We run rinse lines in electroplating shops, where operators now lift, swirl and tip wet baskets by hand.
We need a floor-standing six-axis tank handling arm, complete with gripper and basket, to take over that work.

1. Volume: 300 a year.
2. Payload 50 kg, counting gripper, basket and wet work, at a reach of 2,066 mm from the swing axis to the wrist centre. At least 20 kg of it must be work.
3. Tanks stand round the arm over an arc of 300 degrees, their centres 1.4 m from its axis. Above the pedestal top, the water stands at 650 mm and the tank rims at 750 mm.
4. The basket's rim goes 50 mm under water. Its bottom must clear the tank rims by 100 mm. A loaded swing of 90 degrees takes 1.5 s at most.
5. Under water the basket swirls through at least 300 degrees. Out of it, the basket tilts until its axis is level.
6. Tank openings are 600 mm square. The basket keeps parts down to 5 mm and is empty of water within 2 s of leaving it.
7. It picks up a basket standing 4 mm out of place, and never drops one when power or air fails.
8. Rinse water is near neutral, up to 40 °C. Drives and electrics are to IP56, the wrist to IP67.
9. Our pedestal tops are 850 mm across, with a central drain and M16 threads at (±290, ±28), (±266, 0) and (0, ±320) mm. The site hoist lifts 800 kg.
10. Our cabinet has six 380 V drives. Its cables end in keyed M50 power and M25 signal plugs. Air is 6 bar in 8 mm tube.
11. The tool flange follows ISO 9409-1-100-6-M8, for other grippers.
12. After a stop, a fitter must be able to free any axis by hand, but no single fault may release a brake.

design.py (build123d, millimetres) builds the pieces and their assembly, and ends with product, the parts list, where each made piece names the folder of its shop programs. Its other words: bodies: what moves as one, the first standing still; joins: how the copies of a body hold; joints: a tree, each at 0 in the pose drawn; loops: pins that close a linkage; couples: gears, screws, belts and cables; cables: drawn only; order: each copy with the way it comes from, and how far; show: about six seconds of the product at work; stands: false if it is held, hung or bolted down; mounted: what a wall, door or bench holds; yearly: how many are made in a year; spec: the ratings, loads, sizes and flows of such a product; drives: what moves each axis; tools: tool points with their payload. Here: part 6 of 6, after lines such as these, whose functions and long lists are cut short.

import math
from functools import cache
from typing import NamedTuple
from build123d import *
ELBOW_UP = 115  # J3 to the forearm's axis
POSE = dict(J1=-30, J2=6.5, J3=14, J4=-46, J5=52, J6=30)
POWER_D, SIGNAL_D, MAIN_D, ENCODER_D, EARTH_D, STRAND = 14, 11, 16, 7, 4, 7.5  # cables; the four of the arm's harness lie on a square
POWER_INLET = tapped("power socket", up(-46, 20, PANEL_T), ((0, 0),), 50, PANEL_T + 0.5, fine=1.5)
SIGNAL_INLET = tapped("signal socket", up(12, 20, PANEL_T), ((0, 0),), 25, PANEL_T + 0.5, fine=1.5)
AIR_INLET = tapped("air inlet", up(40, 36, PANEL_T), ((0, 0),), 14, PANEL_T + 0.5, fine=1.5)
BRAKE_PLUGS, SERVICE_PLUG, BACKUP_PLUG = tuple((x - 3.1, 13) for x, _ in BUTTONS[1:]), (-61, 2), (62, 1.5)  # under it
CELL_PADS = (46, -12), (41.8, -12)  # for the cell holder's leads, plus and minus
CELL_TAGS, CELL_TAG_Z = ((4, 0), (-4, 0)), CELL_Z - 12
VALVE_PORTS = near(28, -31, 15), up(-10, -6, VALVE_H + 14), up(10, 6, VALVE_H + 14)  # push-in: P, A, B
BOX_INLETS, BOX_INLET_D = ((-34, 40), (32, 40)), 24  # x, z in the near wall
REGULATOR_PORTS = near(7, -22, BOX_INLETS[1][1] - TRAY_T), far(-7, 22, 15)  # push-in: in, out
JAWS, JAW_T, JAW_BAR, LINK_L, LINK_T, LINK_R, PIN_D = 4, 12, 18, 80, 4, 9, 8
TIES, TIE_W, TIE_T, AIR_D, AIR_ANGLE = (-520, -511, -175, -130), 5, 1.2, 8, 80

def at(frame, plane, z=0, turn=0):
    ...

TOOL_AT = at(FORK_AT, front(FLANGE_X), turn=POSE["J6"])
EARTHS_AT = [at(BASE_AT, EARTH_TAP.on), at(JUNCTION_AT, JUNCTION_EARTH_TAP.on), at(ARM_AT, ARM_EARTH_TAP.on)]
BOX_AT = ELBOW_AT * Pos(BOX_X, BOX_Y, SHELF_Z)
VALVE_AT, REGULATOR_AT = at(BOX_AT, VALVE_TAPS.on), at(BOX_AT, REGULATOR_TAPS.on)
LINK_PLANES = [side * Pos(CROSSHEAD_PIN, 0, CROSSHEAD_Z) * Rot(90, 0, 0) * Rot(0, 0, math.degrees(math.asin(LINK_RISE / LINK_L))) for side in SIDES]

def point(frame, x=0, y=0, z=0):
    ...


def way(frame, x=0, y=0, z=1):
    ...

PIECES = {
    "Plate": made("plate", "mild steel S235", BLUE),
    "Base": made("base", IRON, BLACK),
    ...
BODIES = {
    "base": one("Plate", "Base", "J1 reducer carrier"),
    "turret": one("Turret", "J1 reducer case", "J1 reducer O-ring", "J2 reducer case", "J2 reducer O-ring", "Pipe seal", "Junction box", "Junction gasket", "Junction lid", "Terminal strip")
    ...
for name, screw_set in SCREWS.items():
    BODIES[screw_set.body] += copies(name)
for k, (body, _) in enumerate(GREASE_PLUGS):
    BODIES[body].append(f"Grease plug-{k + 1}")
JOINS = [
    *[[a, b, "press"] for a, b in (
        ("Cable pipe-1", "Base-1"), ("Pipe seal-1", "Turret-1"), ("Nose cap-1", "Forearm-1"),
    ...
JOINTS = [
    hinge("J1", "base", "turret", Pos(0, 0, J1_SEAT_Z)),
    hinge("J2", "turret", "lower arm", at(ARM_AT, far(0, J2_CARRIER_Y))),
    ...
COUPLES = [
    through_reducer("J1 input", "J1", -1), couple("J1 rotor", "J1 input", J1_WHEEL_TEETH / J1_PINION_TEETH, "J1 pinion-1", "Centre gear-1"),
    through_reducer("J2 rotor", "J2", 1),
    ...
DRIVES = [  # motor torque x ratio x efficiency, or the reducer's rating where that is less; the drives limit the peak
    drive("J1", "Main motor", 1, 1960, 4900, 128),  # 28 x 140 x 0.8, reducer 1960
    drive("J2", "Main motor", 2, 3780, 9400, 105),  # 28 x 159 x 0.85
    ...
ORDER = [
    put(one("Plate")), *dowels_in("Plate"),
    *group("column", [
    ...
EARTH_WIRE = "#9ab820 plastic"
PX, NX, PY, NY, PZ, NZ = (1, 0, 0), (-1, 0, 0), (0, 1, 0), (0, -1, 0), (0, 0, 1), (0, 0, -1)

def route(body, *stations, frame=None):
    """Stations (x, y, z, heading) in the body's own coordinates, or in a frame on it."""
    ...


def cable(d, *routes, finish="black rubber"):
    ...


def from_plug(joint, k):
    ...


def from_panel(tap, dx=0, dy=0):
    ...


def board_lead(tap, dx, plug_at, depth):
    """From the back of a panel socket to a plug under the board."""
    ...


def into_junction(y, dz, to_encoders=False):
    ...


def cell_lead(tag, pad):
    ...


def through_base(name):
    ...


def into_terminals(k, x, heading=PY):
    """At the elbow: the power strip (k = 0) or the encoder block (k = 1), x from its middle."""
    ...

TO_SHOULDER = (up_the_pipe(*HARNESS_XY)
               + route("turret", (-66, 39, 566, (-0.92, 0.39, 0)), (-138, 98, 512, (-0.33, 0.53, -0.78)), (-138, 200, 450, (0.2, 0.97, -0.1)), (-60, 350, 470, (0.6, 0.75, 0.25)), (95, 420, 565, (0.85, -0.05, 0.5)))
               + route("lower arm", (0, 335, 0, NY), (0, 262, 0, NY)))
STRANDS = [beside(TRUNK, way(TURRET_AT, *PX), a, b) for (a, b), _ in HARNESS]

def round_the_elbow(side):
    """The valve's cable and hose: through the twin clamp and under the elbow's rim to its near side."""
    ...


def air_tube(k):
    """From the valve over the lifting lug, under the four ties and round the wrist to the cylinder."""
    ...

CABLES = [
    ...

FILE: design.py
    cable(10, from_plug("J2", 0), route("turret", (85, -315, 440, (-0.7, 0.15, -0.7))), into_junction(-22, 3)),
    cable(6, from_plug("J2", 1), route("turret", (45, -295, 440, (-0.6, 0.2, -0.75))), into_junction(-22, -5, True)),
    *[board_lead(POWER_INLET, -7.5 + 2.5 * k, spot, 30 + 3 * k) for k, spot in enumerate((SERVICE_PLUG, *BRAKE_PLUGS))],
    board_lead(SIGNAL_INLET, 0, BACKUP_PLUG, 34),
    *[cell_lead(tag, pad) for tag, pad in zip(CELL_TAGS, CELL_PADS)],
    cable(EARTH_D, from_panel(POWER_INLET, 12, -18), route("base", (8, 0, 10, NZ), frame=EARTHS_AT[0]), finish=EARTH_WIRE),
    cable(3, route("turret", (8, 0, 10, PZ), (21, -8, 23, PX), frame=EARTHS_AT[1]), finish=EARTH_WIRE),
    cable(EARTH_D, from_panel(POWER_INLET, 21, 0), through_base("earth"), TO_SHOULDER, route("lower arm", (8, 0, 10, NZ), frame=EARTHS_AT[2]), finish=EARTH_WIRE),
    cable(POWER_D, from_panel(POWER_INLET, 9, 0), through_base("power"), STRANDS[0], route("elbow", (85, 0, 200, (-0.45, -0.9, 0)), (5, -95, 185, (-0.75, -0.45, -0.5))), into_terminals(0, 30)),
    cable(SIGNAL_D, from_panel(SIGNAL_INLET, -6, 0), through_base("signal"), STRANDS[1], route("elbow", (95, -5, 214, (-0.45, -0.9, 0)), (15, -112, 190, (-0.55, -0.4, -0.73)), (-30, -112, 105, (-0.55, 0.65, -0.5))), into_terminals(1, 13)),
    cable(SIGNAL_D, from_panel(SIGNAL_INLET, 6, 0), through_base("valve"), STRANDS[2], round_the_elbow(-1), route("elbow", (190, -185, 75, (-0.55, -0.45, 0.7)), (62, -212, 200, (-0.75, 0, 0.66)), (-30, -185, 268, (-0.72, 0.55, 0.42))),
          route("elbow", (BOX_INLETS[0][0], -82, BOX_INLETS[0][1], PY), (BOX_INLETS[0][0], -64, BOX_INLETS[0][1], PY), (-52, 21, 20, PY), frame=BOX_AT)),
    cable(SIGNAL_D, from_panel(AIR_INLET), through_base("air"), STRANDS[3], round_the_elbow(1), route("elbow", (200, -187, 84, (-0.55, -0.45, 0.7)), (78, -210, 206, (-0.72, 0.05, 0.68)), (15, -170, 268, (-0.55, 0.7, 0.48))),
          route("elbow", (BOX_INLETS[1][0], -82, BOX_INLETS[1][1], PY), frame=BOX_AT), route("elbow", (0, 0, 0, NZ), frame=at(REGULATOR_AT, REGULATOR_PORTS[0]))),
    cable(AIR_D, route("elbow", (0, 0, 0, PZ), frame=at(REGULATOR_AT, REGULATOR_PORTS[1])), route("elbow", (0, 0, 0, NZ), frame=at(VALVE_AT, VALVE_PORTS[0]))),
    cable(8, from_plug("J3", 0), route("elbow", (-106, -92, 70, PZ)), into_terminals(0, -24)),
    cable(6, from_plug("J3", 1), route("elbow", (-86, -76, 66, (0.3, 0.3, 1))), into_terminals(1, -4)),
    *[cable(d, from_plug("J4", k), route("elbow", (0, -150 + 4 * k, 150 - 19 * k, (-1, 0.1, -0.1))), into_terminals(k, 3)) for k, d in enumerate((7, 5))],
    *[cable(d, from_plug(joint, k), route("elbow", (-230, -108, z - 22 * k, (1, -0.25, rise)), (-135, -118 + 8 * k, ELBOW_UP + 12 - 24 * k - 40 * rise, (1, 0, rise))), into_terminals(k, ways[k]))
      for joint, ways, z, rise in (("J5", (-11, -10), 55, 0.3), ("J6", (-38, -16), 126, 0)) for k, d in enumerate((7, 5))],
    air_tube(0),
    air_tube(1),
]


def pose(seconds, **angles):
    return {"move": {joint: angle - POSE[joint] for joint, angle in angles.items()}, "seconds": seconds}


product = {
    "name": "Six-axis basket-dipping robot",
    "yearly": 300,
    "pieces": PIECES,
    "bodies": BODIES,
    "joins": JOINS,
    "joints": JOINTS,
    "loops": [{"between": [f"link {k + 1}", f"jaw {k + 1}"], "at": point(plane, LINK_L), "axis": way(plane)} for k, plane in enumerate(LINK_PLANES)],
    "couples": COUPLES,
    "drives": DRIVES,
    "tools": [{"on": "Tool flange-1", "at": point(TOOL_AT), "payload_kg": 50}],
    "cables": CABLES,
    "order": ORDER,
    "show": [
        pose(0.8, J2=0, J3=-5, J4=0, J5=95, J6=0),
        pose(0.9, J1=25, J6=-185),
        pose(1, J2=18, J3=6, J5=66),
        pose(1.4, J6=185),
        pose(2.5, J2=0, J3=-5, J5=95, J6=60),
        pose(1.2, **POSE),
    ],
    "stands": False,
    "mounted": ["Plate-1"],
    "spec": {"grams": 640000},
}
